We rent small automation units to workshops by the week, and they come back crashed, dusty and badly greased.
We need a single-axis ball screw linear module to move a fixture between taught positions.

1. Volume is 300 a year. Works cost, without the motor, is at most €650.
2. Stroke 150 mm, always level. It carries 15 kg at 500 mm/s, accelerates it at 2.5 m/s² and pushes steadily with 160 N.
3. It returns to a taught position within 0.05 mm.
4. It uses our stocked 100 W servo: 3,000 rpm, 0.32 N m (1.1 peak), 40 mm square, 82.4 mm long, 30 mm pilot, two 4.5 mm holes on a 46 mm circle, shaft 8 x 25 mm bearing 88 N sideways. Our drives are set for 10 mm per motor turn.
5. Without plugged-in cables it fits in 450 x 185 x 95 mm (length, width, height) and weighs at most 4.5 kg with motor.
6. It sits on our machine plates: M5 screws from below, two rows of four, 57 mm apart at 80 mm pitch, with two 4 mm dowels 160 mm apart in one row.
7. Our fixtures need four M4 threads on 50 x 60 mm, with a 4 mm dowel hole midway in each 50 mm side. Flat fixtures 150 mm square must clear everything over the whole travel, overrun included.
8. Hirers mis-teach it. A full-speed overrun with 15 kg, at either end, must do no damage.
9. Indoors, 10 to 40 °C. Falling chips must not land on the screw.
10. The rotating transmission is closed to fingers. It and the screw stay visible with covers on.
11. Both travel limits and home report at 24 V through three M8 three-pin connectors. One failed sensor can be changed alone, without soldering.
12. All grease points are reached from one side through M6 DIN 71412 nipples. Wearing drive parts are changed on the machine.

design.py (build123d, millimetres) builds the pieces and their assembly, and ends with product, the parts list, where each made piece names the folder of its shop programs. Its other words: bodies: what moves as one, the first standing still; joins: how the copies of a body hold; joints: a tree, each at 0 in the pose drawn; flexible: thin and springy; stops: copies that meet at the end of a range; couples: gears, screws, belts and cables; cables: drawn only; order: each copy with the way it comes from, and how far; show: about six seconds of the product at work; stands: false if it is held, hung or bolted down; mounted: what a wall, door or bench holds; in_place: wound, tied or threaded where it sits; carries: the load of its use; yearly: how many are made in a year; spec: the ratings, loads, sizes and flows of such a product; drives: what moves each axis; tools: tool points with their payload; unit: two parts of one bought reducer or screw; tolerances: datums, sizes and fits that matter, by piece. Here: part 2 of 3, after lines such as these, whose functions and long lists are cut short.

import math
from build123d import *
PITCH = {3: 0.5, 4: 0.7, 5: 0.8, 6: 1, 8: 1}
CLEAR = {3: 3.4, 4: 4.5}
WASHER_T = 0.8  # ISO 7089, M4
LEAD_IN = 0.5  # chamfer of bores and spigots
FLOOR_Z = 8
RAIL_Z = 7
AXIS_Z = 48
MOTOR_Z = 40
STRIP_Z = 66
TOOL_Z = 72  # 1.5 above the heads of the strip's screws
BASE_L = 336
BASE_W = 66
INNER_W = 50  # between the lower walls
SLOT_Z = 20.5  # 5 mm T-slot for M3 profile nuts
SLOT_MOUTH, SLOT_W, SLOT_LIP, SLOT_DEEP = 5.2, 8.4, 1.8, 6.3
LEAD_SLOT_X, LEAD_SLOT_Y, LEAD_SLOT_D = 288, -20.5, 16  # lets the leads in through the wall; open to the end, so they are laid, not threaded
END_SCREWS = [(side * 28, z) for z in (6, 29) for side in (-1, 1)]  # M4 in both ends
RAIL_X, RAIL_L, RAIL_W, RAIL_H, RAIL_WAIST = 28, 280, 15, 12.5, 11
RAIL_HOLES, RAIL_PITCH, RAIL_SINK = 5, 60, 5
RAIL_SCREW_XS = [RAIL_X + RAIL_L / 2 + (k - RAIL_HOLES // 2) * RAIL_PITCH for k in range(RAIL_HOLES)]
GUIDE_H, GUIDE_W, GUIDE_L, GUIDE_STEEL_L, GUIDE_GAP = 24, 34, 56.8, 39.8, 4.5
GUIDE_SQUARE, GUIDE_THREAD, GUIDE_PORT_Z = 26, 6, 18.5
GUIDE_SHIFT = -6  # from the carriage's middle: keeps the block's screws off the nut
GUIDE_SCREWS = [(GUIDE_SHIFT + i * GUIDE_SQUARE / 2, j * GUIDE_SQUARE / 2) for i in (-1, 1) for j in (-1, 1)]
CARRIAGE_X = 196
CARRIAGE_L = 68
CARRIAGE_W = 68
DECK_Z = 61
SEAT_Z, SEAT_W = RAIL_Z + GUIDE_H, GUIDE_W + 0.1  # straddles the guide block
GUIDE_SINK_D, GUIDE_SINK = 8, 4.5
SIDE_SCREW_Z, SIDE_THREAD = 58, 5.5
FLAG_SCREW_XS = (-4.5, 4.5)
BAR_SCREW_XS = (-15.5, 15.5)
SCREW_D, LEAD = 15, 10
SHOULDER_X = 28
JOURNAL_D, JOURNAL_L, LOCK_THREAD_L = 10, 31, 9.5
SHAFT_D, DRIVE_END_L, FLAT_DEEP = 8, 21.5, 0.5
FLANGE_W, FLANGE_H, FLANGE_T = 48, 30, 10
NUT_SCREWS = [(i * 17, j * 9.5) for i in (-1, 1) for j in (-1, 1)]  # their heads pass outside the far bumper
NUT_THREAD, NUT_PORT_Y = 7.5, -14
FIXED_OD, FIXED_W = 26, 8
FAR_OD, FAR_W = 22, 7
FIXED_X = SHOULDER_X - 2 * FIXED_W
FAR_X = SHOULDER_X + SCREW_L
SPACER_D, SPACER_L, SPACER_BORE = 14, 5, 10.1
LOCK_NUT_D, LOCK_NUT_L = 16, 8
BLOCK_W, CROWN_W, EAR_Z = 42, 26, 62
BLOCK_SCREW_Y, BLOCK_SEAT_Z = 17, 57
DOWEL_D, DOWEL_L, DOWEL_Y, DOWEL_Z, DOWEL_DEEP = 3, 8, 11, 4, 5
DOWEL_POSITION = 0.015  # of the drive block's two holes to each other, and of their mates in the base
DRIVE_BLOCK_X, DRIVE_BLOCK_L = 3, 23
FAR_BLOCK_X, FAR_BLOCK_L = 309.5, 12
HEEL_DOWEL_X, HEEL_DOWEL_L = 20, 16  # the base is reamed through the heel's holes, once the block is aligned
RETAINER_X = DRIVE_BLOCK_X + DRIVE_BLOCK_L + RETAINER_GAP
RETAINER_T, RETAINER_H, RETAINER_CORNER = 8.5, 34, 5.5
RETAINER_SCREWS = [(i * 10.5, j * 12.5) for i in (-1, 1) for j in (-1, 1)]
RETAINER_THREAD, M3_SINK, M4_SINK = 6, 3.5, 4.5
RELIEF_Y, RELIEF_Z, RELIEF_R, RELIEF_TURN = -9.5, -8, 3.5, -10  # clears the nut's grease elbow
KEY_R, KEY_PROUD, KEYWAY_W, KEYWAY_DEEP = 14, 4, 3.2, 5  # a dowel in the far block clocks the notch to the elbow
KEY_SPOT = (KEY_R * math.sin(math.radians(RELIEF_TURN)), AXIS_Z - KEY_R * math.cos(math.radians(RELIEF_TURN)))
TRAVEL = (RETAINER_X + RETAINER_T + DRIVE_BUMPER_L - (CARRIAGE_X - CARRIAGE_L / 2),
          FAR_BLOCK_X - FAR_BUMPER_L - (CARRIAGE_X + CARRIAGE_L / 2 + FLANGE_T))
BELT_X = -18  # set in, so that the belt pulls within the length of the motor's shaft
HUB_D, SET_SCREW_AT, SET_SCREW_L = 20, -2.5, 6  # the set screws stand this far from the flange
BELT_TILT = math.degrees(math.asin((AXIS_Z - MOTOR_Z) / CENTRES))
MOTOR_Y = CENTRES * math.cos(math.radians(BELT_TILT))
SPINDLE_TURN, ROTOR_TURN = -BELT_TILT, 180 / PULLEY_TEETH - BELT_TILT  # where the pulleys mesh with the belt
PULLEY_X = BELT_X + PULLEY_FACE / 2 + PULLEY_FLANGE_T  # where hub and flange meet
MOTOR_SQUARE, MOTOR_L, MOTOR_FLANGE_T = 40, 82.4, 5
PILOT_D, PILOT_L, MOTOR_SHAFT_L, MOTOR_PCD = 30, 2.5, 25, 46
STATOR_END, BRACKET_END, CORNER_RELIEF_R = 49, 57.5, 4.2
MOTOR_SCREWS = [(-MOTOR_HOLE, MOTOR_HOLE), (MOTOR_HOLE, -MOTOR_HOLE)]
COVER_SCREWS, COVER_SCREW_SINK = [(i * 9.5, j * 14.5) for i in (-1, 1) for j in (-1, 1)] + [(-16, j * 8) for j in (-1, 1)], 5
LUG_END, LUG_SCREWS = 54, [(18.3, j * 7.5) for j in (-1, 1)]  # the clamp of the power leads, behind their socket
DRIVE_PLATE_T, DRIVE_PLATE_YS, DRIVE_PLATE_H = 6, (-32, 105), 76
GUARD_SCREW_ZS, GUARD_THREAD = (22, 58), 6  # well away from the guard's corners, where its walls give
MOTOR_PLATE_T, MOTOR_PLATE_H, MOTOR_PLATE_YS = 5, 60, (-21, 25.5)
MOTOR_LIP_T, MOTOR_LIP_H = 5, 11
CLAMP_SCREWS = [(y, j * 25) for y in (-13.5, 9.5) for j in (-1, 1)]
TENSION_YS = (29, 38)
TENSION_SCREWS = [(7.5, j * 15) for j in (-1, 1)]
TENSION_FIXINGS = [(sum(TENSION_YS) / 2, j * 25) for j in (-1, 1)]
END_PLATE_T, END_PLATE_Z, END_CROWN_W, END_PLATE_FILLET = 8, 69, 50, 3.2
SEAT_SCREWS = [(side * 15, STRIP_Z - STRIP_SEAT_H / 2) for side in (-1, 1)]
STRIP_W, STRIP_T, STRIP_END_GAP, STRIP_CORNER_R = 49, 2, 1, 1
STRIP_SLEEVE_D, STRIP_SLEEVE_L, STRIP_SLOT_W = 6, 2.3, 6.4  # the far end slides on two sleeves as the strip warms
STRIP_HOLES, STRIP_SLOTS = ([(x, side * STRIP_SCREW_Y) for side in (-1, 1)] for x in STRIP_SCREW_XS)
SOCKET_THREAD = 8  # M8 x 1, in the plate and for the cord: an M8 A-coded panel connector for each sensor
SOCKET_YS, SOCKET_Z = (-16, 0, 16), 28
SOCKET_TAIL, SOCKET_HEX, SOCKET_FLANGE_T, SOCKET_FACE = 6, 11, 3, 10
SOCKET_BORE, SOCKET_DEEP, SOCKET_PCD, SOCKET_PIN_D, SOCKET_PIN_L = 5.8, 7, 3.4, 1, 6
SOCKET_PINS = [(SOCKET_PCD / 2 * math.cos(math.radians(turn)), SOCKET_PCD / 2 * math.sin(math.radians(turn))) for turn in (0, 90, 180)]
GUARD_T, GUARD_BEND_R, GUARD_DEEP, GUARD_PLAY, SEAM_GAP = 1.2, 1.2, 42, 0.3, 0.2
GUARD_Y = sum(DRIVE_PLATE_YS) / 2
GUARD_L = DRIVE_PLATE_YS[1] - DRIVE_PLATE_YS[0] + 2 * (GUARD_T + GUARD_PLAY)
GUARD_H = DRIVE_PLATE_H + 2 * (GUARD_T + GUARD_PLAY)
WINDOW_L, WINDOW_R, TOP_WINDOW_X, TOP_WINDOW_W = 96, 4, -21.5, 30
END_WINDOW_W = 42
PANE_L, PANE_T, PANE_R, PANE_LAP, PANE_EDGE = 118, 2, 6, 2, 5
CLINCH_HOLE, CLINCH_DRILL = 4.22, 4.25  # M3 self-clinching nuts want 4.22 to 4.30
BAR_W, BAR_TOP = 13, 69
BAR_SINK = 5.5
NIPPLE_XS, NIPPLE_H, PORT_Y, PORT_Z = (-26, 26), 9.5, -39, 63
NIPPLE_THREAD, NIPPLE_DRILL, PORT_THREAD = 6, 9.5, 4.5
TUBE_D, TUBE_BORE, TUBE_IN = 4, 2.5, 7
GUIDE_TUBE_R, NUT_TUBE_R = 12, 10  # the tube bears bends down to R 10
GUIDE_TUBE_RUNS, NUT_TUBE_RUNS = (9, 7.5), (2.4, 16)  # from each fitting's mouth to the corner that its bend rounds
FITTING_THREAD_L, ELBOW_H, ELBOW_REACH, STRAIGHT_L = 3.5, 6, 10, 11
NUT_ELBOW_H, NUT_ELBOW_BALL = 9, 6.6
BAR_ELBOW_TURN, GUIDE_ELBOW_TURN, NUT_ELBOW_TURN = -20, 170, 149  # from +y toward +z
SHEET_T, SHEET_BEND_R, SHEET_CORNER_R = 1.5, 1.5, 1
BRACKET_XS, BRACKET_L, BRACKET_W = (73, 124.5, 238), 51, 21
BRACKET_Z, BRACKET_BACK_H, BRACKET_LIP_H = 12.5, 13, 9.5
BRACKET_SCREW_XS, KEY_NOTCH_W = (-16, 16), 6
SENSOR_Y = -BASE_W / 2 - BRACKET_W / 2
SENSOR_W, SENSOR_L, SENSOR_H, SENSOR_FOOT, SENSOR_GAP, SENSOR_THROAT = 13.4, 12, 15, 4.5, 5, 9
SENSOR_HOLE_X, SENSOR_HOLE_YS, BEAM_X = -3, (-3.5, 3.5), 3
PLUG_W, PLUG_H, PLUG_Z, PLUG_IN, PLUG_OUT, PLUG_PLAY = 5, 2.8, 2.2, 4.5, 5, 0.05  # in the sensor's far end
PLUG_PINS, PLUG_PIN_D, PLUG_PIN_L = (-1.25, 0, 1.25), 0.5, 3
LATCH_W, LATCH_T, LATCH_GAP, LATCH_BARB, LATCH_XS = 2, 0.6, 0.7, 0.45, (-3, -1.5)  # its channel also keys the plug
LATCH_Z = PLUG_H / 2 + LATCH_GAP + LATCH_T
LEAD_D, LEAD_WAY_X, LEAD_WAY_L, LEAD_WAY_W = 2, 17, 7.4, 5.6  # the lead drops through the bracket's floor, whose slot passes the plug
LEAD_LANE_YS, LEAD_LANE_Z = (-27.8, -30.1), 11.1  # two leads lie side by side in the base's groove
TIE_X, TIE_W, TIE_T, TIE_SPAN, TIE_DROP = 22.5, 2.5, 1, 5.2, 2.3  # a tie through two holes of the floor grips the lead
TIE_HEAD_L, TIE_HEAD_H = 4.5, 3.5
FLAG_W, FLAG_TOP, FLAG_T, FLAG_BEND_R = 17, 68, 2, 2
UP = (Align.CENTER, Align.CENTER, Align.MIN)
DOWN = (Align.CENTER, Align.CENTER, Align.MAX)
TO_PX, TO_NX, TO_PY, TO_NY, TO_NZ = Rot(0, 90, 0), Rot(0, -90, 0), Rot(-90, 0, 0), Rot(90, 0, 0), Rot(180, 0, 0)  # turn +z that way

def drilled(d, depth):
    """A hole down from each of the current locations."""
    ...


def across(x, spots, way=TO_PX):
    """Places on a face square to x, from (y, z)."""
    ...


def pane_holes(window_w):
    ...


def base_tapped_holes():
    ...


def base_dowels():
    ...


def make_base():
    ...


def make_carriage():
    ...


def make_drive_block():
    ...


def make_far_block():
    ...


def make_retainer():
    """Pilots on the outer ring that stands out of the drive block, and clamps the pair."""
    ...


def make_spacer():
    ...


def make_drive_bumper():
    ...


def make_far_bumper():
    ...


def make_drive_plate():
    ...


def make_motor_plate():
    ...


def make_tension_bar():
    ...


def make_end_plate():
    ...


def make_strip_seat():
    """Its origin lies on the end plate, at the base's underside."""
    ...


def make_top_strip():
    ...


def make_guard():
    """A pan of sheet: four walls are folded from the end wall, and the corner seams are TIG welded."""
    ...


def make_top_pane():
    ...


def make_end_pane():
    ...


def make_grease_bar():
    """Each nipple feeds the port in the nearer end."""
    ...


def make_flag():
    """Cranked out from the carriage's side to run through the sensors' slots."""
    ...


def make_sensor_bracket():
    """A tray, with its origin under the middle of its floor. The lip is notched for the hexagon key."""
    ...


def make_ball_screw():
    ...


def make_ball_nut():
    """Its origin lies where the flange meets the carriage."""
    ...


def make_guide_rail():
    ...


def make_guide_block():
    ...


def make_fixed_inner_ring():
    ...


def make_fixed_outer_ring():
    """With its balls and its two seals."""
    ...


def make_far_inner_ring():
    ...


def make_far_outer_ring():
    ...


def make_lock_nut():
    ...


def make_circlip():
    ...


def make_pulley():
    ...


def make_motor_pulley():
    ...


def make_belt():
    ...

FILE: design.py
def make_motor_flange():
    """The motor's pieces have their origin in the middle of its mounting face; the sockets look toward +y."""
    with BuildPart() as flange:
        with BuildSketch(Plane.YZ):
            RectangleRounded(MOTOR_SQUARE, MOTOR_SQUARE, 3)
            with Locations(*MOTOR_SCREWS):
                Circle(CLEAR[4] / 2, mode=Mode.SUBTRACT)
        extrude(amount=MOTOR_FLANGE_T)
        with Locations(TO_NX):
            Cylinder(PILOT_D / 2 - 0.01, PILOT_L, align=UP)  # h7
        chamfer(flange.edges().sort_by(Axis.X)[0], LEAD_IN)
        with Locations(Pos(MOTOR_FLANGE_T, 0, 0) * TO_PX):
            drilled(SHAFT_D + 0.1, MOTOR_FLANGE_T + PILOT_L)
    return flange.part


def corner_reliefs():
    with BuildSketch() as reliefs:
        with PolarLocations(MOTOR_PCD / 2 + 3, 4, start_angle=45):
            SlotCenterToCenter(6, 2 * CORNER_RELIEF_R)
    return reliefs.sketch


def motor_rear_section():
    quarter = [(18.5, 9), (12, 17.5), (3.5, 19), (2.5, 19.8)]
    half = quarter + [(-y, z) for y, z in quarter[::-1]]
    with BuildSketch() as section:
        Polygon(*half, *[(-y, -z) for y, z in half], align=None)
        add(corner_reliefs(), mode=Mode.SUBTRACT)
        with Locations((9.5, 18.2), (9.5, -18.2)):
            Circle(1.2, mode=Mode.SUBTRACT)
    return section.sketch


def make_motor_case():
    side = (Align.MIN, Align.MIN, Align.CENTER)
    with BuildPart() as case:
        with BuildSketch(Plane.YZ.offset(MOTOR_FLANGE_T)) as stator:
            Rectangle(MOTOR_SQUARE, MOTOR_SQUARE)
            chamfer(stator.vertices(), 4.5)
            add(corner_reliefs(), mode=Mode.SUBTRACT)
        extrude(amount=STATOR_END - MOTOR_FLANGE_T)
        extrude(Plane.YZ.offset(STATOR_END) * motor_rear_section(), amount=BRACKET_END - STATOR_END, dir=(1, 0, 0))
        with Locations((28.5, 15, 0)):  # the power socket on its pad
            Box(15.5, 8.5, 22, align=side)
        with Locations((37.5, 15, 0)):
            Box(6.5, 12, 22, align=side)
        with Locations((STATOR_END, 15, 0)):
            Box(LUG_END - STATOR_END, 5.5, 19, align=side)
        with Locations(*across(LUG_END, LUG_SCREWS)):
            Cylinder(2, BRACKET_END - LUG_END, align=UP, mode=Mode.SUBTRACT)
            drilled(2, 4)
        with Locations(Pos(40.75, 27, 0) * TO_PY):
            Box(14, 4, 5, align=DOWN, rotation=(0, 0, 90), mode=Mode.SUBTRACT)
        with Locations(*[Pos(40.75, 22, z) * TO_PY for z in (-4.5, -1.5, 1.5, 4.5)]):  # U, V, W and earth
            Cylinder(0.5, 4, align=UP)
        with Locations(*across(BRACKET_END, COVER_SCREWS)):
            drilled(2.5, 6)
        with Locations(Pos(MOTOR_FLANGE_T, 0, 0) * TO_NX):  # the stator's bore and the rear bearing
            drilled(20, 42)
            drilled(SHAFT_D + 0.1, BRACKET_END - MOTOR_FLANGE_T)
    return case.part


def make_motor_cover():
    side = (Align.MIN, Align.MIN, Align.CENTER)
    with BuildPart() as cover:
        extrude(Plane.YZ.offset(BRACKET_END) * motor_rear_section(), amount=MOTOR_L - BRACKET_END, dir=(1, 0, 0))
        with Locations((64, 15, 0)):  # the encoder's socket on its pad
            Box(MOTOR_L - 64, 4.5, 18, align=side)
        with Locations((65.5, 15, 0)):
            Box(12.5, 8, 16, align=side)
        with Locations((59.5, 15, 0)):
            Box(3.5, 6, 21, align=side)
        with Locations(Pos(71.75, 23, 0) * TO_PY):
            Box(9, 11, 4, align=DOWN, mode=Mode.SUBTRACT)
        with Locations(Pos(71.75, 18, 0) * TO_PY):
            with GridLocations(2.2, 2.2, 3, 3):
                Cylinder(0.3, 4, align=UP)
        with BuildSketch(Plane.YZ.offset(MOTOR_L)):  # seats of the cover's screws, open to the outside
            for y, z in COVER_SCREWS:
                with Locations(Location((y, z), 90 * math.copysign(1, z) if abs(z) > abs(y) else 180)):
                    SlotCenterPoint((3, 0), (6, 0), 5.4)
        extrude(amount=-COVER_SCREW_SINK, mode=Mode.SUBTRACT)
        with Locations(*across(MOTOR_L, COVER_SCREWS)):
            drilled(2.7, MOTOR_L - BRACKET_END)
        with Locations(Pos(BRACKET_END, 0, 0) * TO_NX):  # room for the encoder's disc
            drilled(24, 12)
    return cover.part


def make_motor_screws():
    with BuildPart() as heads:
        with Locations(*across(MOTOR_L - COVER_SCREW_SINK, COVER_SCREWS)):
            Cylinder(2.25, 2.5, align=UP)
            Cylinder(1.25, 25, align=DOWN)
        with BuildSketch(Plane.YZ.offset(MOTOR_L - COVER_SCREW_SINK + 2.5)):
            with Locations(*COVER_SCREWS):
                RegularPolygon(1, 6, major_radius=False)
        extrude(amount=-1.3, mode=Mode.SUBTRACT)
        with Locations(*across(LUG_END, LUG_SCREWS)):
            Cylinder(1.8, 2, align=UP)
            Cylinder(1, 4, align=DOWN)
    return heads.part


def make_motor_shaft():
    with BuildPart() as shaft:
        with Locations(Pos(-MOTOR_SHAFT_L, 0, 0) * TO_PX):
            Cylinder(SHAFT_D / 2, MOTOR_SHAFT_L + BRACKET_END + 6, align=UP)
        chamfer(shaft.edges().sort_by(Axis.X)[0], LEAD_IN)
        with Locations(Pos(MOTOR_FLANGE_T + 0.1, 0, 0) * TO_PX):  # the rotor
            Cylinder(9.6, 41.8, align=UP)
        with Locations(Pos(BRACKET_END + 5, 0, 0) * TO_PX):  # the encoder's disc
            Cylinder(11, 1, align=UP)
        with Locations((-PILOT_L - 2, 0, SHAFT_D / 2 - FLAT_DEEP)):
            Box(MOTOR_SHAFT_L, SHAFT_D, SHAFT_D, align=(Align.MAX, Align.CENTER, Align.MIN), mode=Mode.SUBTRACT)
    return shaft.part


def make_sensor():
    with BuildPart() as sensor:
        Box(SENSOR_L, SENSOR_W, SENSOR_FOOT, align=UP)
        with Locations((BEAM_X, 0, 0)):
            Box(SENSOR_L / 2, SENSOR_W, SENSOR_H, align=UP)
        with Locations((BEAM_X, 0, SENSOR_H)):
            Box(SENSOR_L / 2, SENSOR_GAP, SENSOR_THROAT, align=DOWN, mode=Mode.SUBTRACT)
        chamfer(sensor.edges().filter_by(Axis.X).group_by(Axis.Z)[-1], LEAD_IN)
        with Locations(*[(SENSOR_HOLE_X, y, SENSOR_FOOT) for y in SENSOR_HOLE_YS]):
            drilled(3.2, SENSOR_FOOT)
        with BuildSketch(Plane.YZ.offset(SENSOR_L / 2)):  # the socket, with the latch's channel and three pins
            with Locations((0, PLUG_Z)):
                Rectangle(PLUG_W + 2 * PLUG_PLAY, PLUG_H + 2 * PLUG_PLAY)
                Rectangle(LATCH_W + 2 * PLUG_PLAY, LATCH_Z + PLUG_PLAY, align=(Align.CENTER, Align.MIN))
        extrude(amount=-PLUG_IN, mode=Mode.SUBTRACT)
        with Locations(*across(SENSOR_L / 2 - PLUG_IN, [(y, PLUG_Z) for y in PLUG_PINS])):
            Cylinder(PLUG_PIN_D / 2, PLUG_PIN_L, align=UP)
        with Locations((SENSOR_L / 2 + sum(LATCH_XS) / 2, 0, PLUG_Z + LATCH_Z)):  # the window that the barb catches in
            Box(LATCH_XS[1] - LATCH_XS[0] + 2 * PLUG_PLAY, LATCH_W + 2 * PLUG_PLAY, SENSOR_H, align=UP, mode=Mode.SUBTRACT)
    return sensor.part


def make_sensor_plug():
    """Its origin lies in the mouth of the socket; the lead leaves toward +x."""
    (tip, catch), root, under = LATCH_XS, PLUG_OUT - 1, LATCH_Z - LATCH_T
    with BuildPart() as plug:
        with Locations((-PLUG_IN, 0, 0)):
            Box(PLUG_IN + PLUG_OUT, PLUG_W, PLUG_H, align=(Align.MIN, Align.CENTER, Align.CENTER))
        chamfer(plug.faces().sort_by(Axis.X)[0].edges(), 0.3)
        with BuildSketch(Plane.XZ):  # the latch
            Polygon((root, 0), (PLUG_OUT, 0), (PLUG_OUT, LATCH_Z), (catch, LATCH_Z), (catch, LATCH_Z + LATCH_BARB), (catch - 0.4, LATCH_Z + LATCH_BARB),
                    (tip, LATCH_Z - 0.1), (tip, under), (root, under), align=None)
        extrude(amount=LATCH_W / 2, both=True)
        with Locations(*across(-PLUG_IN, [(y, 0) for y in PLUG_PINS], TO_NX)):
            drilled(PLUG_PIN_D, PLUG_IN)
    return plug.part


def make_cable_tie():
    """Drawn closed round the bracket's floor and the lead under it, with its origin on the floor's underside."""
    middle, high = (SHEET_T - TIE_DROP) / 2, SHEET_T + TIE_DROP
    with BuildPart() as tie:
        with BuildSketch(Plane.YZ):
            with Locations((0, middle)):
                RectangleRounded(TIE_SPAN + 2 * TIE_T, high + 2 * TIE_T, TIE_T + 0.5)
                RectangleRounded(TIE_SPAN, high, 0.5, mode=Mode.SUBTRACT)
        extrude(amount=TIE_W / 2, both=True)
        with Locations((0, -TIE_SPAN / 2, -TIE_DROP)):  # the head
            Box(TIE_W + 2 * TIE_T, TIE_HEAD_L, TIE_HEAD_H, align=DOWN)
        with Locations((0, -TIE_SPAN / 2, -TIE_DROP - TIE_T)):
            Box(TIE_W, TIE_HEAD_L - 2 * TIE_T, TIE_HEAD_H, align=DOWN, mode=Mode.SUBTRACT)
    return tie.part


def make_socket_shell():
    with BuildPart() as shell:
        Cylinder(SOCKET_THREAD / 2, SOCKET_TAIL, align=DOWN)
        Cylinder(SOCKET_THREAD / 2, SOCKET_FACE, align=UP)
        chamfer([shell.edges().sort_by(Axis.Z)[k] for k in (0, -1)], LEAD_IN)
        with BuildSketch():
            RegularPolygon(SOCKET_HEX / 2, 6, major_radius=False)
        extrude(amount=SOCKET_FLANGE_T)
        Hole(SOCKET_BORE / 2)
    return shell.part


def make_socket_insert():
    with BuildPart() as insert:
        with Locations((0, 0, -SOCKET_TAIL)):
            Cylinder(SOCKET_BORE / 2, SOCKET_TAIL + SOCKET_FACE - SOCKET_DEEP, align=UP)
        with Locations(*SOCKET_PINS):
            Hole(SOCKET_PIN_D / 2)
    return insert.part


def make_socket_contacts():
    """Three pins, whose uneven places key the cord."""
    with BuildPart() as contacts:
        with Locations(*[(x, y, -SOCKET_TAIL) for x, y in SOCKET_PINS]):
            Cylinder(SOCKET_PIN_D / 2, SOCKET_TAIL + SOCKET_FACE - SOCKET_DEEP + SOCKET_PIN_L, align=UP)
    return contacts.part


def make_grease_nipple():
    with BuildPart() as nipple:
        Cylinder(3, 5, align=DOWN)
        chamfer(nipple.edges().group_by(Axis.Z)[0], 0.6)
        with BuildSketch():
            RegularPolygon(3.5, 6, major_radius=False, rotation=30)
        extrude(amount=2.5)
        with BuildSketch(Plane.XZ):
            Polygon((0, 2.5), (3, 2.5), (2.45, 3.6), (2.45, 5), (3.25, 6), (3.25, 7.1), (1.6, NIPPLE_H), (0, NIPPLE_H), align=None)
        revolve(axis=Axis.Z)
        with Locations((0, 0, NIPPLE_H)):
            drilled(2, NIPPLE_H + 5)
    return nipple.part


def make_elbow():
    """Swivelling elbow, M4 to 4 mm tube; the tube comes in from +x."""
    with BuildPart() as elbow:
        Cylinder(2, FITTING_THREAD_L, align=DOWN)
        Cylinder(3, ELBOW_H - 2, align=UP)
        with BuildSketch(Plane.XY.offset(ELBOW_H)):
            RegularPolygon(2.5, 6, major_radius=False)
        extrude(amount=5.5)
        with Locations((0, 0, ELBOW_H)):
            Sphere(3.8, rotation=(0, 0, 180))
            with Locations(TO_PX):
                Cylinder(3.1, ELBOW_REACH, align=UP)
            drilled(2, ELBOW_H + FITTING_THREAD_L)
        with Locations(Pos(ELBOW_REACH, 0, ELBOW_H) * TO_PX):
            drilled(TUBE_D, TUBE_IN)
            drilled(1.8, ELBOW_REACH + 0.5)
    return elbow.part


def make_nut_elbow():
    """A taller elbow, with its hexagon on the stem."""
    with BuildPart() as elbow:
        Cylinder(2, FITTING_THREAD_L, align=DOWN)
        Cylinder(2.5, NUT_ELBOW_H, align=UP)
        with BuildSketch():
            RegularPolygon(2.75, 6, major_radius=False)
        extrude(amount=5)
        with Locations((0, 0, NUT_ELBOW_H)):
            Sphere(NUT_ELBOW_BALL / 2, rotation=(0, 0, 180))
            with Locations(TO_PX):
                Cylinder(3.1, ELBOW_REACH, align=UP)
            drilled(2, NUT_ELBOW_H + FITTING_THREAD_L)
        with Locations(Pos(ELBOW_REACH, 0, NUT_ELBOW_H) * TO_PX):
            drilled(TUBE_D, TUBE_IN)
            drilled(1.8, ELBOW_REACH + 0.5)
    return elbow.part


def make_straight_fitting():
    with BuildPart() as fitting:
        Cylinder(2, FITTING_THREAD_L, align=DOWN)
        Cylinder(3, STRAIGHT_L, align=UP)
        with BuildSketch(Plane.XY.offset(STRAIGHT_L)):
            RegularPolygon(3.5, 6, major_radius=False)
        extrude(amount=-7)
        with Locations((0, 0, STRAIGHT_L)):
            drilled(TUBE_D, TUBE_IN)
            drilled(2, STRAIGHT_L + FITTING_THREAD_L)
    return fitting.part


# Where the fittings stand, in the carriage's coordinates
BAR_ELBOW = Pos(-CARRIAGE_L / 2, PORT_Y, PORT_Z) * Rot(BAR_ELBOW_TURN - 90, 0, 0) * TO_NX
GUIDE_ELBOW = Pos(GUIDE_SHIFT - GUIDE_L / 2, 0, RAIL_Z + GUIDE_PORT_Z) * Rot(GUIDE_ELBOW_TURN - 90, 0, 0) * TO_NX
NUT_ELBOW = Pos(CARRIAGE_L / 2 + FLANGE_T, NUT_PORT_Y, AXIS_Z) * Rot(NUT_ELBOW_TURN + 90, 0, 0) * TO_PX
BAR_STRAIGHT = Pos(CARRIAGE_L / 2, PORT_Y, PORT_Z) * TO_PX
ELBOW_MOUTH, NUT_ELBOW_MOUTH = (Pos(ELBOW_REACH, 0, height) * TO_PX for height in (ELBOW_H, NUT_ELBOW_H))


def tube(start, end, runs, radius):
    """A tube in two bends, from the mouth of one fitting to that of another."""
    a, b = Plane(start), Plane(end)
    with BuildPart() as hose:
        with BuildLine() as path:
            FilletPolyline(a.origin - a.z_dir * TUBE_IN, a.origin + a.z_dir * runs[0], b.origin + b.z_dir * runs[1], b.origin - b.z_dir * TUBE_IN, radius=radius)
        with BuildSketch(a.offset(-TUBE_IN)):
            Circle(TUBE_D / 2)
            Circle(TUBE_BORE / 2, mode=Mode.SUBTRACT)
        sweep(path=path.wire())
    return hose.part


def make_guide_tube():
    return tube(GUIDE_ELBOW * ELBOW_MOUTH, BAR_ELBOW * ELBOW_MOUTH, GUIDE_TUBE_RUNS, GUIDE_TUBE_R)


def make_nut_tube():
    return tube(NUT_ELBOW * NUT_ELBOW_MOUTH, BAR_STRAIGHT * Pos(0, 0, STRAIGHT_L), NUT_TUBE_RUNS, NUT_TUBE_R)


def make_slot_nut():
    """For 5 mm T-slots; its shoulders lie on z = 0."""
    with BuildPart() as nut:
        with BuildSketch(Plane.YZ.offset(-4)):
            Polygon((0, -3.7), (2.7, -3.7), (4, -2.4), (4, 0), (2.4, 0), (2.4, 0.8), (0, 0.8), align=None)
            mirror(about=Plane.YZ)
        extrude(amount=11.5)
        with Locations((5.9, 0, -3.5)):
            Sphere(1)  # the sprung ball
        Hole(1.5)
    return nut.part


def make_clinch_nut():
    with BuildPart() as nut:
        Cylinder(3.15, 1.5, align=UP)
        Cylinder(CLINCH_HOLE / 2, 0.9, align=DOWN)
        Hole(1.5)
    return nut.part


def screw_shank(d, length):
    with BuildPart() as shank:
        Cylinder(d / 2, length, align=DOWN)
        chamfer(shank.edges().sort_by(Axis.Z)[0], 0.12 * d)
    return shank.part


def make_cap_screw(d, length):
    head_d, key = {3: (5.5, 2.5), 4: (7, 3)}[d]
    with BuildPart() as screw:
        Cylinder(head_d / 2, d, align=UP)
        chamfer(screw.edges().sort_by(Axis.Z)[-1], 0.1 * d)
        add(screw_shank(d, length))
        with BuildSketch(Plane.XY.offset(d)):
            RegularPolygon(key / 2, 6, major_radius=False)
        extrude(amount=-0.55 * d, mode=Mode.SUBTRACT)
    return screw.part


def make_button_screw(d, length):
    r, h, key = {3: (2.85, 1.65, 2), 4: (3.8, 2.2, 2.5)}[d]
    with BuildPart() as screw:
        with BuildSketch(Plane.XZ):
            with BuildLine():
                Polyline((0.45 * r, h), (0, h), (0, 0), (r, 0), (r, 0.15 * h))
                RadiusArc((r, 0.15 * h), (0.45 * r, h), -1.3 * r)
            make_face()
        revolve(axis=Axis.Z)
        add(screw_shank(d, length))
        with BuildSketch(Plane.XY.offset(h)):
            RegularPolygon(key / 2, 6, major_radius=False)
        extrude(amount=-0.6 * h, mode=Mode.SUBTRACT)
    return screw.part


def make_set_screw():
    with BuildPart() as screw:
        add(screw_shank(4, SET_SCREW_L))
        with BuildSketch():
            RegularPolygon(1, 6, major_radius=False)
        extrude(amount=-2, mode=Mode.SUBTRACT)
    return screw.part


def make_washer():
    with BuildPart() as washer:
        Cylinder(4.5, WASHER_T, align=UP)
        Hole(2.15)
    return washer.part


def make_strip_sleeve():
    with BuildPart() as sleeve:
        Cylinder(STRIP_SLEEVE_D / 2, STRIP_SLEEVE_L, align=UP)
        Hole(2.1)
    return sleeve.part


def make_dowel(length):
    with BuildPart() as dowel:
        Cylinder(DOWEL_D / 2, length, align=UP)
        chamfer(dowel.edges().filter_by(GeomType.CIRCLE), 0.3)
    return dowel.part


if __name__ == "__main__":
    carriage = Pos(CARRIAGE_X, 0, 0)
    motor_plate = Pos(0, MOTOR_Y, MOTOR_Z)
    motor = motor_plate * Pos(MOTOR_PLATE_T, 0, 0)
    spindle = Pos(0, 0, AXIS_Z) * Rot(SPINDLE_TURN, 0, 0)
    rotor = motor_plate * Rot(ROTOR_TURN, 0, 0)
    hubs = [shaft * Pos(PULLEY_X, 0, 0) * TO_NX for shaft in (spindle, rotor)]
    set_screws = [Pos(SHAFT_D / 2 - FLAT_DEEP + SET_SCREW_L, 0, SET_SCREW_AT) * TO_PX, Pos(0, SHAFT_D / 2 + SET_SCREW_L, SET_SCREW_AT) * TO_PY]
    guard = Pos(0, GUARD_Y, MOTOR_Z)
    top_window, end_window = guard * Pos(TOP_WINDOW_X, 0, GUARD_H / 2), guard * Pos(-GUARD_DEEP, 0, 0) * TO_NX
    pane_spots = [face * Pos(x, y) for face, width in ((top_window, TOP_WINDOW_W), (end_window, END_WINDOW_W)) for x, y in pane_holes(width)]
    brackets = [Pos(x, SENSOR_Y, BRACKET_Z) for x in BRACKET_XS]
    slot_xs = [x + dx for x in BRACKET_XS for dx in BRACKET_SCREW_XS]
    sockets = across(BASE_L + END_PLATE_T, [(y, SOCKET_Z) for y in SOCKET_YS])
    fixed_bearings = [Pos(FIXED_X + k * FIXED_W, 0, AXIS_Z) * TO_PX for k in range(2)]
    side_y = -CARRIAGE_W / 2

    m4x10, m4x12, m4x14, m4x16, m4x30, m4x55 = (make_cap_screw(4, length) for length in (10, 12, 14, 16, 30, 55))
    m3x6, m3x10, m3x12, m3x16 = (make_cap_screw(3, length) for length in (6, 10, 12, 16))
    button_m3x6, button_m3x8, button_m4x8 = make_button_screw(3, 6), make_button_screw(3, 8), make_button_screw(4, 8)
    inner_ring, outer_ring, set_screw = make_fixed_inner_ring(), make_fixed_outer_ring(), make_set_screw()
    bracket, sensor, slot_nut, elbow, nipple = make_sensor_bracket(), make_sensor(), make_slot_nut(), make_elbow(), make_grease_nipple()
    dowel, heel_dowel, washer, clinch_nut, sleeve = make_dowel(DOWEL_L), make_dowel(HEEL_DOWEL_L), make_washer(), make_clinch_nut(), make_strip_sleeve()
    plug, tie, shell, insert, contacts = make_sensor_plug(), make_cable_tie(), make_socket_shell(), make_socket_insert(), make_socket_contacts()

    assembly = Compound(children=[
        Pos(0, 0, 0) * make_base(),  # Base-1
        *[Pos(x, y, DOWEL_Z) * dowel for x, y in base_dowels()[:2]],  # Dowel
        *[Pos(x, y, DOWEL_Z) * heel_dowel for x, y in base_dowels()[2:]],  # Heel dowel
        Pos(RAIL_X + RAIL_L / 2, 0, RAIL_Z) * make_guide_rail(),  # Guide rail-1
        *[Pos(x, 0, RAIL_Z + RAIL_H - RAIL_SINK) * m4x14 for x in RAIL_SCREW_XS],  # Rail screw
        carriage * Pos(GUIDE_SHIFT, 0, RAIL_Z) * make_guide_block(),  # Guide block-1
        carriage * make_carriage(),  # Carriage-1
        *[carriage * Pos(x, y, DECK_Z - GUIDE_SINK) * m4x30 for x, y in GUIDE_SCREWS],  # Carriage screw
        spindle * Pos(SHOULDER_X, 0, 0) * make_ball_screw(),  # Ball screw-1
        carriage * Pos(CARRIAGE_L / 2, 0, AXIS_Z) * make_ball_nut(),  # Ball nut-1
        *[carriage * Pos(0, 0, AXIS_Z) * place * m4x16 for place in across(CARRIAGE_L / 2 + FLANGE_T, NUT_SCREWS)],  # Nut screw
        Pos(DRIVE_BLOCK_X, 0, 0) * make_drive_block(),  # Drive block-1
        *[place * inner_ring for place in fixed_bearings],  # Fixed bearing inner ring
        *[place * outer_ring for place in fixed_bearings],  # Fixed bearing outer ring
        Pos(RETAINER_X, 0, AXIS_Z) * make_retainer(),  # Retainer-1
        *[Pos(RETAINER_X, 0, AXIS_Z) * place * m3x10 for place in across(RETAINER_T - M3_SINK, RETAINER_SCREWS)],  # Retainer screw
        Pos(RETAINER_X + RETAINER_T, 0, AXIS_Z) * TO_PX * make_drive_bumper(),  # Drive bumper-1
        spindle * Pos(FIXED_X, 0, 0) * TO_NX * make_spacer(),  # Spacer-1
        spindle * Pos(FIXED_X - SPACER_L, 0, 0) * TO_NX * make_lock_nut(),  # Lock nut-1
        Pos(FAR_BLOCK_X, 0, 0) * make_far_block(),  # Far block-1
        Pos(FAR_BLOCK_X - KEY_PROUD, *KEY_SPOT) * TO_PX * dowel,  # Bumper pin-1
        Pos(FAR_BLOCK_X, 0, AXIS_Z) * Rot(RELIEF_TURN, 0, 0) * TO_NX * make_far_bumper(),  # Far bumper-1
        Pos(FAR_X, 0, AXIS_Z) * TO_PX * make_far_inner_ring(),  # Far bearing inner ring-1
        Pos(FAR_X, 0, AXIS_Z) * TO_PX * make_far_outer_ring(),  # Far bearing outer ring-1
        Pos(FAR_X + FAR_W, 0, AXIS_Z) * TO_PX * make_circlip(),  # Circlip-1
        *[Pos(x, y, BLOCK_SEAT_Z) * m4x55 for x, y in base_tapped_holes()],  # Block screw
        carriage * make_flag(),  # Flag-1
        *[carriage * Pos(x, side_y - FLAG_T, SIDE_SCREW_Z) * TO_NY * button_m3x6 for x in FLAG_SCREW_XS],  # Flag screw
        carriage * make_grease_bar(),  # Grease bar-1
        *[carriage * Pos(x, side_y - BAR_W + BAR_SINK, SIDE_SCREW_Z) * TO_NY * m3x12 for x in BAR_SCREW_XS],  # Grease bar screw
        *[carriage * Pos(x, side_y - BAR_W, PORT_Z) * TO_NY * nipple for x in NIPPLE_XS],  # Grease nipple
        *[carriage * place * elbow for place in (GUIDE_ELBOW, BAR_ELBOW)],  # Elbow
        carriage * NUT_ELBOW * make_nut_elbow(),  # Nut elbow-1
        carriage * BAR_STRAIGHT * make_straight_fitting(),  # Straight fitting-1
        carriage * make_guide_tube(),  # Guide tube-1
        carriage * make_nut_tube(),  # Nut tube-1
        *[Pos(x, SLOT_LIP - BASE_W / 2, SLOT_Z) * TO_NY * slot_nut for x in slot_xs],  # Slot nut
        *[place * bracket for place in brackets],  # Sensor bracket
        *[place * Pos(SENSOR_HOLE_X, y, 0) * TO_NZ * clinch_nut for place in brackets for y in SENSOR_HOLE_YS],  # Sensor nut
        *[Pos(x, -BASE_W / 2 - SHEET_T, SLOT_Z) * TO_NY * m3x6 for x in slot_xs],  # Bracket screw
        *[place * Pos(0, 0, SHEET_T) * sensor for place in brackets],  # Sensor
        *[place * Pos(SENSOR_HOLE_X, y, SHEET_T + SENSOR_FOOT) * button_m3x8 for place in brackets for y in SENSOR_HOLE_YS],  # Sensor screw
        *[place * Pos(SENSOR_L / 2, 0, SHEET_T + PLUG_Z) * plug for place in brackets],  # Sensor plug
        *[place * Pos(TIE_X, 0, 0) * tie for place in brackets],  # Cable tie
        Pos(0, 0, 0) * make_drive_plate(),  # Drive plate-1
        *[place * m4x12 for place in across(-DRIVE_PLATE_T, END_SCREWS, TO_NX)],  # Drive plate screw
        motor_plate * make_tension_bar(),  # Tension bar-1
        *[motor_plate * place * m3x12 for place in across(MOTOR_LIP_H - M3_SINK, TENSION_FIXINGS)],  # Tension bar screw
        *[motor_plate * Pos(x, TENSION_YS[1], z) * TO_PY * m3x16 for x, z in TENSION_SCREWS],  # Tension screw
        motor_plate * make_motor_plate(),  # Motor plate-1
        *[motor_plate * place * washer for place in across(MOTOR_PLATE_T, CLAMP_SCREWS)],  # Clamp washer
        *[motor_plate * place * m4x12 for place in across(MOTOR_PLATE_T + WASHER_T, CLAMP_SCREWS)],  # Clamp screw
        motor * make_motor_flange(),  # Motor flange-1
        motor * make_motor_case(),  # Motor case-1
        motor * make_motor_cover(),  # Motor encoder cover-1
        motor * make_motor_screws(),  # Motor cover screws-1
        rotor * Pos(MOTOR_PLATE_T, 0, 0) * make_motor_shaft(),  # Motor shaft-1
        *[motor * place * m4x10 for place in across(MOTOR_FLANGE_T, MOTOR_SCREWS)],  # Motor screw
        hubs[0] * make_pulley(),  # Pulley-1
        hubs[1] * make_motor_pulley(),  # Motor pulley-1
        *[hub * place * set_screw for hub in hubs for place in set_screws],  # Set screw
        motor_plate * Pos(BELT_X, 0, 0) * Rot(90 - BELT_TILT, 0, 0) * TO_NX * make_belt(),  # Belt-1
        Pos(BASE_L, 0, 0) * make_end_plate(),  # End plate-1
        *[place * m4x10 for place in across(BASE_L + END_PLATE_T - M4_SINK, END_SCREWS)],  # End plate screw
        Pos(BASE_L, 0, 0) * make_strip_seat(),  # Strip seat-1
        *[place * m4x16 for place in across(BASE_L + END_PLATE_T - M4_SINK, SEAT_SCREWS)],  # Seat screw
        *[place * shell for place in sockets],  # Socket shell
        *[place * insert for place in sockets],  # Socket insert
        *[place * contacts for place in sockets],  # Socket contacts
        Pos(0, 0, STRIP_Z) * make_top_strip(),  # Top strip-1
        *[Pos(x, y, STRIP_Z) * sleeve for x, y in STRIP_SLOTS],  # Strip sleeve
        *[Pos(x, y, STRIP_Z + grip) * button_m4x8 for spots, grip in ((STRIP_HOLES, STRIP_T), (STRIP_SLOTS, STRIP_SLEEVE_L)) for x, y in spots],  # Strip screw
        guard * make_guard(),  # Guard-1
        *[place * Pos(0, 0, -GUARD_T) * TO_NZ * clinch_nut for place in pane_spots],  # Clinch nut
        top_window * make_top_pane(),  # Top pane-1
        end_window * make_end_pane(),  # End pane-1

        *[place * Pos(0, 0, PANE_T) * button_m3x6 for place in pane_spots],  # Pane screw
        *[Pos(-DRIVE_PLATE_T / 2, GUARD_Y + side * GUARD_L / 2, z) * way * button_m3x6 for side, way in ((-1, TO_NY), (1, TO_PY)) for z in GUARD_SCREW_ZS],  # Guard screw
    ])


def copies(name, first, last=None):
    """Names of the copies 1 to first, or first to last."""
    return [f"{name}-{k}" for k in (range(1, first + 1) if last is None else range(first, last + 1))]


def made(folder, material="aluminium 6061-T6", finish="aluminium"):
    return {"folder": folder, "material": material, "finish": finish}


def thread(d, start, end, male=False, pitch=None):
    return {"male": male, "d": d, "pitch": pitch or PITCH[d], "from": list(start), "to": list(end)}


def put(names, way, travel):
    return {"put": [names] if isinstance(names, str) else names, "from": way, "travel": travel}


def radial(turn):
    """Up, turned about x."""
    return [0, -math.sin(math.radians(turn)), math.cos(math.radians(turn))]


def dowel_pair(x, z):
    """Tolerances of the two dowel holes between drive block and base. The datums are the joint's face and the holes themselves."""
    holes = [[x, side * DOWEL_Y, z] for side in (-1, 1)]
    return {"general": "ISO 2768-mK", "datums": [[x, BLOCK_SCREW_Y, FLOOR_Z], *holes],
            "features": [{"at": at, "size": "H7", "position": DOWEL_POSITION} for at in holes]}


def sensor_lead(k):
    """From the plug down through the bracket and its tie, in a slack bight to the base's groove, in through the wall, up beside the far block and over its heel."""
    x, plug, under = BRACKET_XS[k], BRACKET_Z + SHEET_T + PLUG_Z, BRACKET_Z - TIE_DROP + LEAD_D / 2
    turn_in, beside, over = LEAD_SLOT_X - 6 + 7 * k, -(BLOCK_W + INNER_W) / 4, SOCKET_Z - 2.5 * k
    behind, back = FAR_BLOCK_X + FAR_BLOCK_L, BASE_L + END_PLATE_T - SOCKET_TAIL
    drop = [([x + SENSOR_L / 2 + PLUG_OUT, SENSOR_Y, plug], PX), ([x + LEAD_WAY_X - 0.5, SENSOR_Y, (plug + under) / 2], [1, 0, -1.15]),
            ([x + TIE_X - 0.5, SENSOR_Y, under], PX), ([x + TIE_X + TIE_W / 2, SENSOR_Y, under], PX)]
    bight = [([x + 30, -40, 9.2], [1, 2, -1.15]), ([x + 36.5, -36.3, 7.3], [1, 0.1, 0]), ([x + 44, -34.8, 10.3], [1, 0.3, 0.65]), ([x + 51, -32, 13.2], [1, 0.4, 0.1])]
    groove = [([at, y, LEAD_LANE_Z], PX) for y in LEAD_LANE_YS[k:k + 1] for at in (x + 63, turn_in)]  # the last lead crosses it
    rise = [([turn_in + 13, beside - 0.3, 14], [1, 0.2, 0.45]), ([behind - 4 + 2.5 * k, beside, over], PX)]
    cross = [([behind + 8, beside + 7.5, over], PY), ([behind + 8, SOCKET_YS[k] - 9, over], PY)] if k else []
    points = drop + bight + groove + rise + cross + [([back, SOCKET_YS[k], SOCKET_Z], PX)]
    return {"d": LEAD_D, "finish": "black rubber", "through": [["frame", at, way] for at, way in points]}


PX, NX, PY, NY, PZ, NZ = [1, 0, 0], [-1, 0, 0], [0, 1, 0], [0, -1, 0], [0, 0, 1], [0, 0, -1]
BALL_SCREW = "ball screw and nut 15 x 10, rolled C7, thread 270 long, ends machined, 6 kN"
GUIDE = "profile rail and carriage 15, low, 280 long, 7.8 kN"
FIXED_BEARING = "angular contact ball bearing 7000, 10 x 26 x 8, sealed, for back-to-back pairing"
MOTOR = "AC servo motor 200 V 100 W, 0.32 N m, 3000 rpm, 40 mm flange, with 22-bit absolute encoder"
SOCKET = "M8 A-coded panel connector, 3 pins, front mount M8x1, with potted three-core lead, 60 V 3 A"
TUBE = {"bought": "polyurethane tube 4 x 2.5", "material": "TPU", "finish": "#b4500f plastic", "grams": 0.5, "flexible": True, "tube": TUBE_D}
PULLEY = {"material": "aluminium 6061", "finish": "black anodised aluminium",
          "threads": [thread(4, (SHAFT_D / 2, 0, SET_SCREW_AT), (HUB_D / 2, 0, SET_SCREW_AT)), thread(4, (0, SHAFT_D / 2, SET_SCREW_AT), (0, HUB_D / 2, SET_SCREW_AT))]}
FITTING = {"material": "brass", "finish": "nickel", "grams": 3, "threads": [thread(4, (0, 0, 0), (0, 0, -FITTING_THREAD_L), male=True)]}
MOTOR_PARTS = ["Motor flange-1", "Motor case-1", "Motor encoder cover-1", "Motor cover screws-1", "Motor shaft-1"]
SOCKET_PARTS = [[f"Socket {part}-{k}" for part in ("shell", "insert", "contacts")] for k in (1, 2, 3)]
GREASE_OUTLETS = [[CARRIAGE_X + GUIDE_SHIFT - GUIDE_L / 2 + PORT_THREAD + 1.5, 0, RAIL_Z + RAIL_H + 2],
                  [CARRIAGE_X + CARRIAGE_L / 2 + FLANGE_T - PORT_THREAD - 1.5, -SCREW_D / 2 - 2, AXIS_Z]]
RATED_TORQUE, PEAK_TORQUE, RATED_RPM, EFFICIENCY = 0.32, 1.1, 3000, 0.85
THRUST = 2 * math.pi * EFFICIENCY * 1000 / LEAD  # newtons for each N m of the motor

product = {
    "name": "Ball screw linear module 66, lead 10, stroke 150, with folded-back servo",
    "yearly": 300,
    "pieces": {
        "Base": made("base", "aluminium 6063-T6"),
        "Carriage": made("carriage", "aluminium 6063-T6"),
        "Drive block": made("drive_block"),
        "Far block": made("far_block"),
        "Retainer": made("retainer"),
        "Spacer": made("spacer", "steel C45", "blackened steel"),
        "Drive bumper": made("drive_bumper", "TPU", "#7d5626 plastic"),
        "Far bumper": made("far_bumper", "TPU", "#6b5f26 plastic"),
        "Drive plate": made("drive_plate"),
        "Motor plate": made("motor_plate"),
        "Tension bar": made("tension_bar"),
        "End plate": made("end_plate"),
        "Strip seat": made("strip_seat"),
        "Top strip": made("top_strip", "PC", "clear"),
        "Guard": made("guard", "steel DC01", "#e0c424 paint"),
        "Top pane": made("top_pane", "PC", "clear"),
        "End pane": made("end_pane", "PC", "clear"),
        "Grease bar": made("grease_bar"),
        "Flag": made("flag", "stainless steel 304", "stainless steel"),
        "Sensor bracket": made("sensor_bracket", "stainless steel 304", "stainless steel"),
        "Ball screw": {"bought": BALL_SCREW, "material": "bearing steel", "finish": "#6f6e68 steel", "grams": 395,
                       "threads": [thread(JOURNAL_D, (-JOURNAL_L, 0, 0), (LOCK_THREAD_L - JOURNAL_L, 0, 0), male=True, pitch=1)]},
        "Ball nut": {"bought": BALL_SCREW, "material": "bearing steel", "finish": "#77777b steel", "grams": 160,
                     "threads": [thread(4, (FLANGE_T, NUT_PORT_Y, 0), (FLANGE_T - PORT_THREAD - 0.5, NUT_PORT_Y, 0))]},
        "Guide rail": {"bought": GUIDE, "material": "bearing steel", "finish": "ground steel", "grams": 350},
        "Guide block": {"bought": GUIDE, "material": "bearing steel", "finish": "ground steel", "grams": 150,
                        "threads": [thread(4, (x - GUIDE_SHIFT, y, GUIDE_H), (x - GUIDE_SHIFT, y, GUIDE_H - GUIDE_THREAD)) for x, y in GUIDE_SCREWS]
                        + [thread(4, (-GUIDE_L / 2, 0, GUIDE_PORT_Z), (PORT_THREAD + 0.5 - GUIDE_L / 2, 0, GUIDE_PORT_Z))]},
        "Fixed bearing inner ring": {"bought": FIXED_BEARING, "material": "bearing steel", "finish": "ground steel", "grams": 6},
        "Fixed bearing outer ring": {"bought": FIXED_BEARING, "material": "bearing steel", "finish": "ground steel", "grams": 13},
        "Far bearing inner ring": {"bought": "BEARING 608"},
        "Far bearing outer ring": {"bought": "BEARING 608"},
        "Lock nut": {"bought": "bearing lock nut M10x1, slotted, with brass-padded set screw", "material": "steel C45", "finish": "blackened steel", "grams": 7,
                     "threads": [thread(JOURNAL_D, (0, 0, 0), (0, 0, LOCK_NUT_L), pitch=1)]},
        "Circlip": {"bought": "shaft circlip DIN 471 8 x 0.8, groove 7.6 x 0.9", "material": "spring steel", "finish": "blackened spring steel", "grams": 0.235, "flexible": True},
        "Pulley": {"bought": "timing pulley HTD 3M, 36 teeth, 10 mm belt, bore 8", "grams": 36, **PULLEY},
        "Motor pulley": {"bought": "timing pulley HTD 3M, 36 teeth, 10 mm belt, long hub, pilot bore 6, bored 8 H7 x 22", "grams": 40, **PULLEY},
        "Belt": {"bought": "timing belt round-tooth 3 mm, 10 wide, endless, 243 long, 81 teeth", "material": "rubber", "finish": "black rubber", "grams": 5.3, "flexible": True},
        "Motor flange": {"bought": MOTOR, "material": "aluminium", "finish": "aluminium", "grams": 30},
        "Motor case": {"bought": MOTOR, "material": "steel", "finish": "#232428 paint", "grams": 358},
        "Motor encoder cover": {"bought": MOTOR, "material": "PBT-GF30", "finish": "#232428 plastic", "grams": 40},
        "Motor cover screws": {"bought": MOTOR, "material": "steel", "finish": "zinc steel", "grams": 7},
        "Motor shaft": {"bought": MOTOR, "material": "steel", "finish": "bright steel", "grams": 105},
        "Sensor": {"bought": "slot photosensor 24 V 15 mA, 5 mm slot, NPN light-on, with three-pin socket", "material": "PBT-GF30", "finish": "black plastic", "grams": 3},
        "Sensor plug": {"bought": "keyed crimp plug with latch, 3 contacts, 1.25 mm pitch, 50 V 1 A", "material": "pa66", "finish": "black plastic", "grams": 0.2},
        "Cable tie": {"bought": "cable tie 2.5 x 100, nylon, 80 N", "material": "pa66", "finish": "black plastic", "grams": 0.3, "flexible": True},
        "Socket shell": {"bought": SOCKET, "material": "brass, nickel plated", "finish": "nickel", "grams": 4.5,
                         "threads": [thread(SOCKET_THREAD, (0, 0, -SOCKET_TAIL), (0, 0, 0), male=True)]},
        "Socket insert": {"bought": SOCKET, "material": "pa66", "finish": "black plastic", "grams": 0.25},
        "Socket contacts": {"bought": SOCKET, "material": "brass, gold plated", "finish": "gold", "grams": 0.3},
        "Grease nipple": {"bought": "grease nipple M6, DIN 71412 A, straight, short", "material": "zinc steel", "finish": "zinc steel", "grams": 3,
                          "threads": [thread(6, (0, 0, -5), (0, 0, 0), male=True)]},
        "Elbow": {"bought": "miniature push-in elbow M4, 4 mm tube, swivelling", **FITTING},
        "Nut elbow": {"bought": "miniature push-in elbow M4, 4 mm tube, swivelling, tall", **FITTING},
        "Straight fitting": {"bought": "miniature push-in fitting M4, 4 mm tube, straight", **FITTING},
        "Guide tube": TUBE,
        "Nut tube": TUBE,
        "Slot nut": {"bought": "T-slot nut for profile, slot 5, M3, drop-in with ball, steel", "material": "mild steel", "finish": "zinc steel", "grams": 2.6,
                     "threads": [thread(3, (0, 0, 0.8), (0, 0, -3.7))]},
        "Clinch nut": {"bought": "CLINCH M3"},
        "Sensor nut": {"bought": "CLINCH M3", "finish": "stainless steel"},  # the hardened grade, for stainless sheet
        "Strip sleeve": {"bought": "steel collar, bore 4.2, outside 6, 2.3 long", "material": "stainless steel 303", "finish": "stainless steel", "grams": 0.26},
        "Dowel": {"bought": "ISO2338 3x8"},
        "Heel dowel": {"bought": "ISO2338 3x16"},
        "Bumper pin": {"bought": "ISO2338 3x8"},
        "Clamp washer": {"bought": "ISO7089 M4"},
        "Set screw": {"bought": "ISO4026 M4x6"},
        "Rail screw": {"bought": "ISO4762 M4x14"},
        "Carriage screw": {"bought": "ISO4762 M4x30", "finish": "blackened steel"},
        "Nut screw": {"bought": "ISO4762 M4x16", "finish": "blackened steel"},
        "Block screw": {"bought": "ISO4762 M4x55", "finish": "zinc steel"},  # class 10.9
        "Retainer screw": {"bought": "ISO4762 M3x10"},
        "Grease bar screw": {"bought": "ISO4762 M3x12", "finish": "stainless steel"},
        "Bracket screw": {"bought": "ISO4762 M3x6", "finish": "stainless steel"},
        "Drive plate screw": {"bought": "ISO4762 M4x12"},
        "Tension bar screw": {"bought": "ISO4762 M3x12"},
        "Tension screw": {"bought": "ISO4762 M3x16", "finish": "stainless steel"},
        "Clamp screw": {"bought": "ISO4762 M4x12", "finish": "stainless steel"},
        "Motor screw": {"bought": "ISO4762 M4x10", "finish": "stainless steel"},
        "End plate screw": {"bought": "ISO4762 M4x10", "finish": "stainless steel"},
        "Seat screw": {"bought": "ISO4762 M4x16", "finish": "stainless steel"},
        "Flag screw": {"bought": "ISO7380 M3x6", "finish": "stainless steel"},
        "Sensor screw": {"bought": "ISO7380 M3x8", "finish": "blackened steel"},
        "Pane screw": {"bought": "ISO7380 M3x6", "finish": "stainless steel"},
        "Guard screw": {"bought": "ISO7380 M3x6", "finish": "stainless steel"},
        "Strip screw": {"bought": "ISO7380 M4x8", "finish": "stainless steel"},
    },
    "bodies": {
        "frame": ["Base-1"],
        "carriage": ["Carriage-1", "Guide block-1", "Ball nut-1", "Flag-1", "Grease bar-1", "Nut elbow-1", "Straight fitting-1", "Guide tube-1", "Nut tube-1",
                     *copies("Carriage screw", 4), *copies("Nut screw", 4), *copies("Flag screw", 2), *copies("Grease bar screw", 2), *copies("Grease nipple", 2), *copies("Elbow", 2)],
        "screw": ["Ball screw-1", *copies("Fixed bearing inner ring", 2), "Far bearing inner ring-1", "Spacer-1", "Lock nut-1", "Circlip-1", "Pulley-1", *copies("Set screw", 2)],
        "rotor": ["Motor shaft-1", "Motor pulley-1", *copies("Set screw", 3, 4)],
    },
    "joins": [
        *[[name, "Base-1", "press"] for name in copies("Dowel", 2) + copies("Heel dowel", 2)],
        ["Bumper pin-1", "Far block-1", "press"],
        *[[name, "Guard-1", "press"] for name in copies("Clinch nut", 8)],
        *[[name, f"Sensor bracket-{k // 2 + 1}", "press"] for k, name in enumerate(copies("Sensor nut", 6))],
        *[[*parts[k:k + 2], "press"] for parts in SOCKET_PARTS for k in (0, 1)],  # each is one unit as sold, with its insert and contacts barbed in
        *[[f"Sensor plug-{k}", f"Sensor-{k}", "snap"] for k in (1, 2, 3)],
        *[[f"Cable tie-{k}", f"Sensor bracket-{k}", "tie"] for k in (1, 2, 3)],
        ["Drive bumper-1", "Retainer-1", "snap"],
        ["Far bumper-1", "Far block-1", "snap"],
        ["Guide tube-1", "Elbow-1", "press"], ["Guide tube-1", "Elbow-2", "press"],  # the fittings' toothed collets grip the tubes
        ["Nut tube-1", "Nut elbow-1", "press"], ["Nut tube-1", "Straight fitting-1", "press"],
    ],
    "joints": [
        {"name": "travel", "type": "slide", "on": "frame", "moves": "carriage", "at": [CARRIAGE_X + GUIDE_SHIFT, 0, SEAT_Z], "axis": PX, "range": list(TRAVEL)},
        {"name": "screw", "type": "hinge", "on": "frame", "moves": "screw", "at": [FIXED_X + FIXED_W, 0, AXIS_Z], "axis": PX},
        {"name": "motor", "type": "hinge", "on": "frame", "moves": "rotor", "at": [MOTOR_PLATE_T, MOTOR_Y, MOTOR_Z], "axis": PX},
    ],
    "stops": [
        {"joint": "travel", "at": TRAVEL[0], "between": ["Carriage-1", "Drive bumper-1"]},
        {"joint": "travel", "at": TRAVEL[1], "between": ["Ball nut-1", "Far bumper-1"]},
    ],
    "couples": [
        {"follows": "screw", "drive": "travel", "ratio": -360 / LEAD, "between": ["Ball screw-1", "Ball nut-1"], "unit": True},
        {"follows": "motor", "drive": "screw", "between": ["Motor pulley-1", "Pulley-1"], "belt": "Belt-1"},
    ],
    "drives": [{"joint": "travel", "by": ["Motor case-1", "Motor shaft-1"], "rated": math.floor(RATED_TORQUE * THRUST), "peak": math.floor(PEAK_TORQUE * THRUST),
                "speed": RATED_RPM * LEAD / 60, "brake": False}],
    "tools": [{"on": "Carriage-1", "at": [CARRIAGE_X, 0, TOOL_Z], "payload_kg": 15}],
    "carries": [{"on": ["Carriage-1"], "newtons": 150}],
    # Three supplies, all from the amplifier's cabinet, which is left out with its breaker, fuses and plug-in cables:
    #   200 V three-phase from the amplifier, 0.8 A rated and 3.2 A peak, at the motor's own power socket (U, V, W, earth).
    #   5 V 0.2 A and the serial line from the amplifier, at the encoder's own socket. There is no brake: the axis is for level use.
    #   24 V DC 45 mA for the sensors, fused at 1 A, at three M8 connectors: from -y the drive-end limit, home and the far limit; pin 1 +24 V, pin 3 0 V, pin 4 output.
    # Each sensor conducts while lit, so a broken lead stops travel.
    # The stop button, at the cabinet, opens the amplifier's two torque-off channels and its contactor.
    # The sides are open, so the machine that carries the module must fence it.
    # Each connector is sold with its three-core lead potted in. The lead is cut to length and crimped into a keyed plug, which latches in its sensor.
    "cables": [sensor_lead(k) for k in range(len(BRACKET_XS))],
    "order": [  # the set screws, and the screws of nut, carriage and motor, get medium threadlocker
        {"put": ["Base-1"]},
        put("Guide rail-1", PZ, 50),
        put(copies("Rail screw", 5), PZ, 55),
        {"group": "guide block", "steps": [{"put": ["Guide block-1"]}, put("Elbow-1", NX, 10)]},
        put("@guide block", PX, 190),
        put(copies("Dowel", 2), PZ, 50),
        {"group": "fixed end", "steps": [
            {"put": ["Drive block-1"]},
            put(["Fixed bearing inner ring-1", "Fixed bearing outer ring-1"], PX, 20),
            put(["Fixed bearing inner ring-2", "Fixed bearing outer ring-2"], PX, 12),
            put("Retainer-1", PX, 10),
            put(copies("Retainer screw", 4), PX, 16),
            put("Drive bumper-1", PX, 10)]},
        {"group": "spindle", "steps": [
            {"put": ["Ball screw-1", "Ball nut-1"]},
            put("Carriage-1", NX, 265),
            put(["Nut screw-1", "Nut screw-4"], PX, 20),  # snug
            put("@fixed end", NX, 80),
            put("Spacer-1", NX, 45),
            put("Lock nut-1", NX, 40)]},
        put("@spindle", PZ, 50),
        put(copies("Block screw", 4), PZ, 66),
        put(copies("Carriage screw", 4), PZ, 45),
        # The carriage is run to the drive end, where the bearing pair centres the screw and so the nut. The far end is
        # still open, and a long straight driver comes in along the channel to tighten all four of the nut's screws.
        put(["Nut screw-2", "Nut screw-3"], PX, 120),
        put("Nut elbow-1", PX, 10),
        {"group": "far end", "steps": [{"put": ["Far block-1"]}, put("Bumper pin-1", NX, 10), put("Far bumper-1", NX, 10)]},
        put("@far end", PX, 45),
        put(copies("Block screw", 5, 6), PZ, 66),  # loose
        put(["Far bearing inner ring-1", "Far bearing outer ring-1"], PX, 25),
        put("Circlip-1", PX, 18),
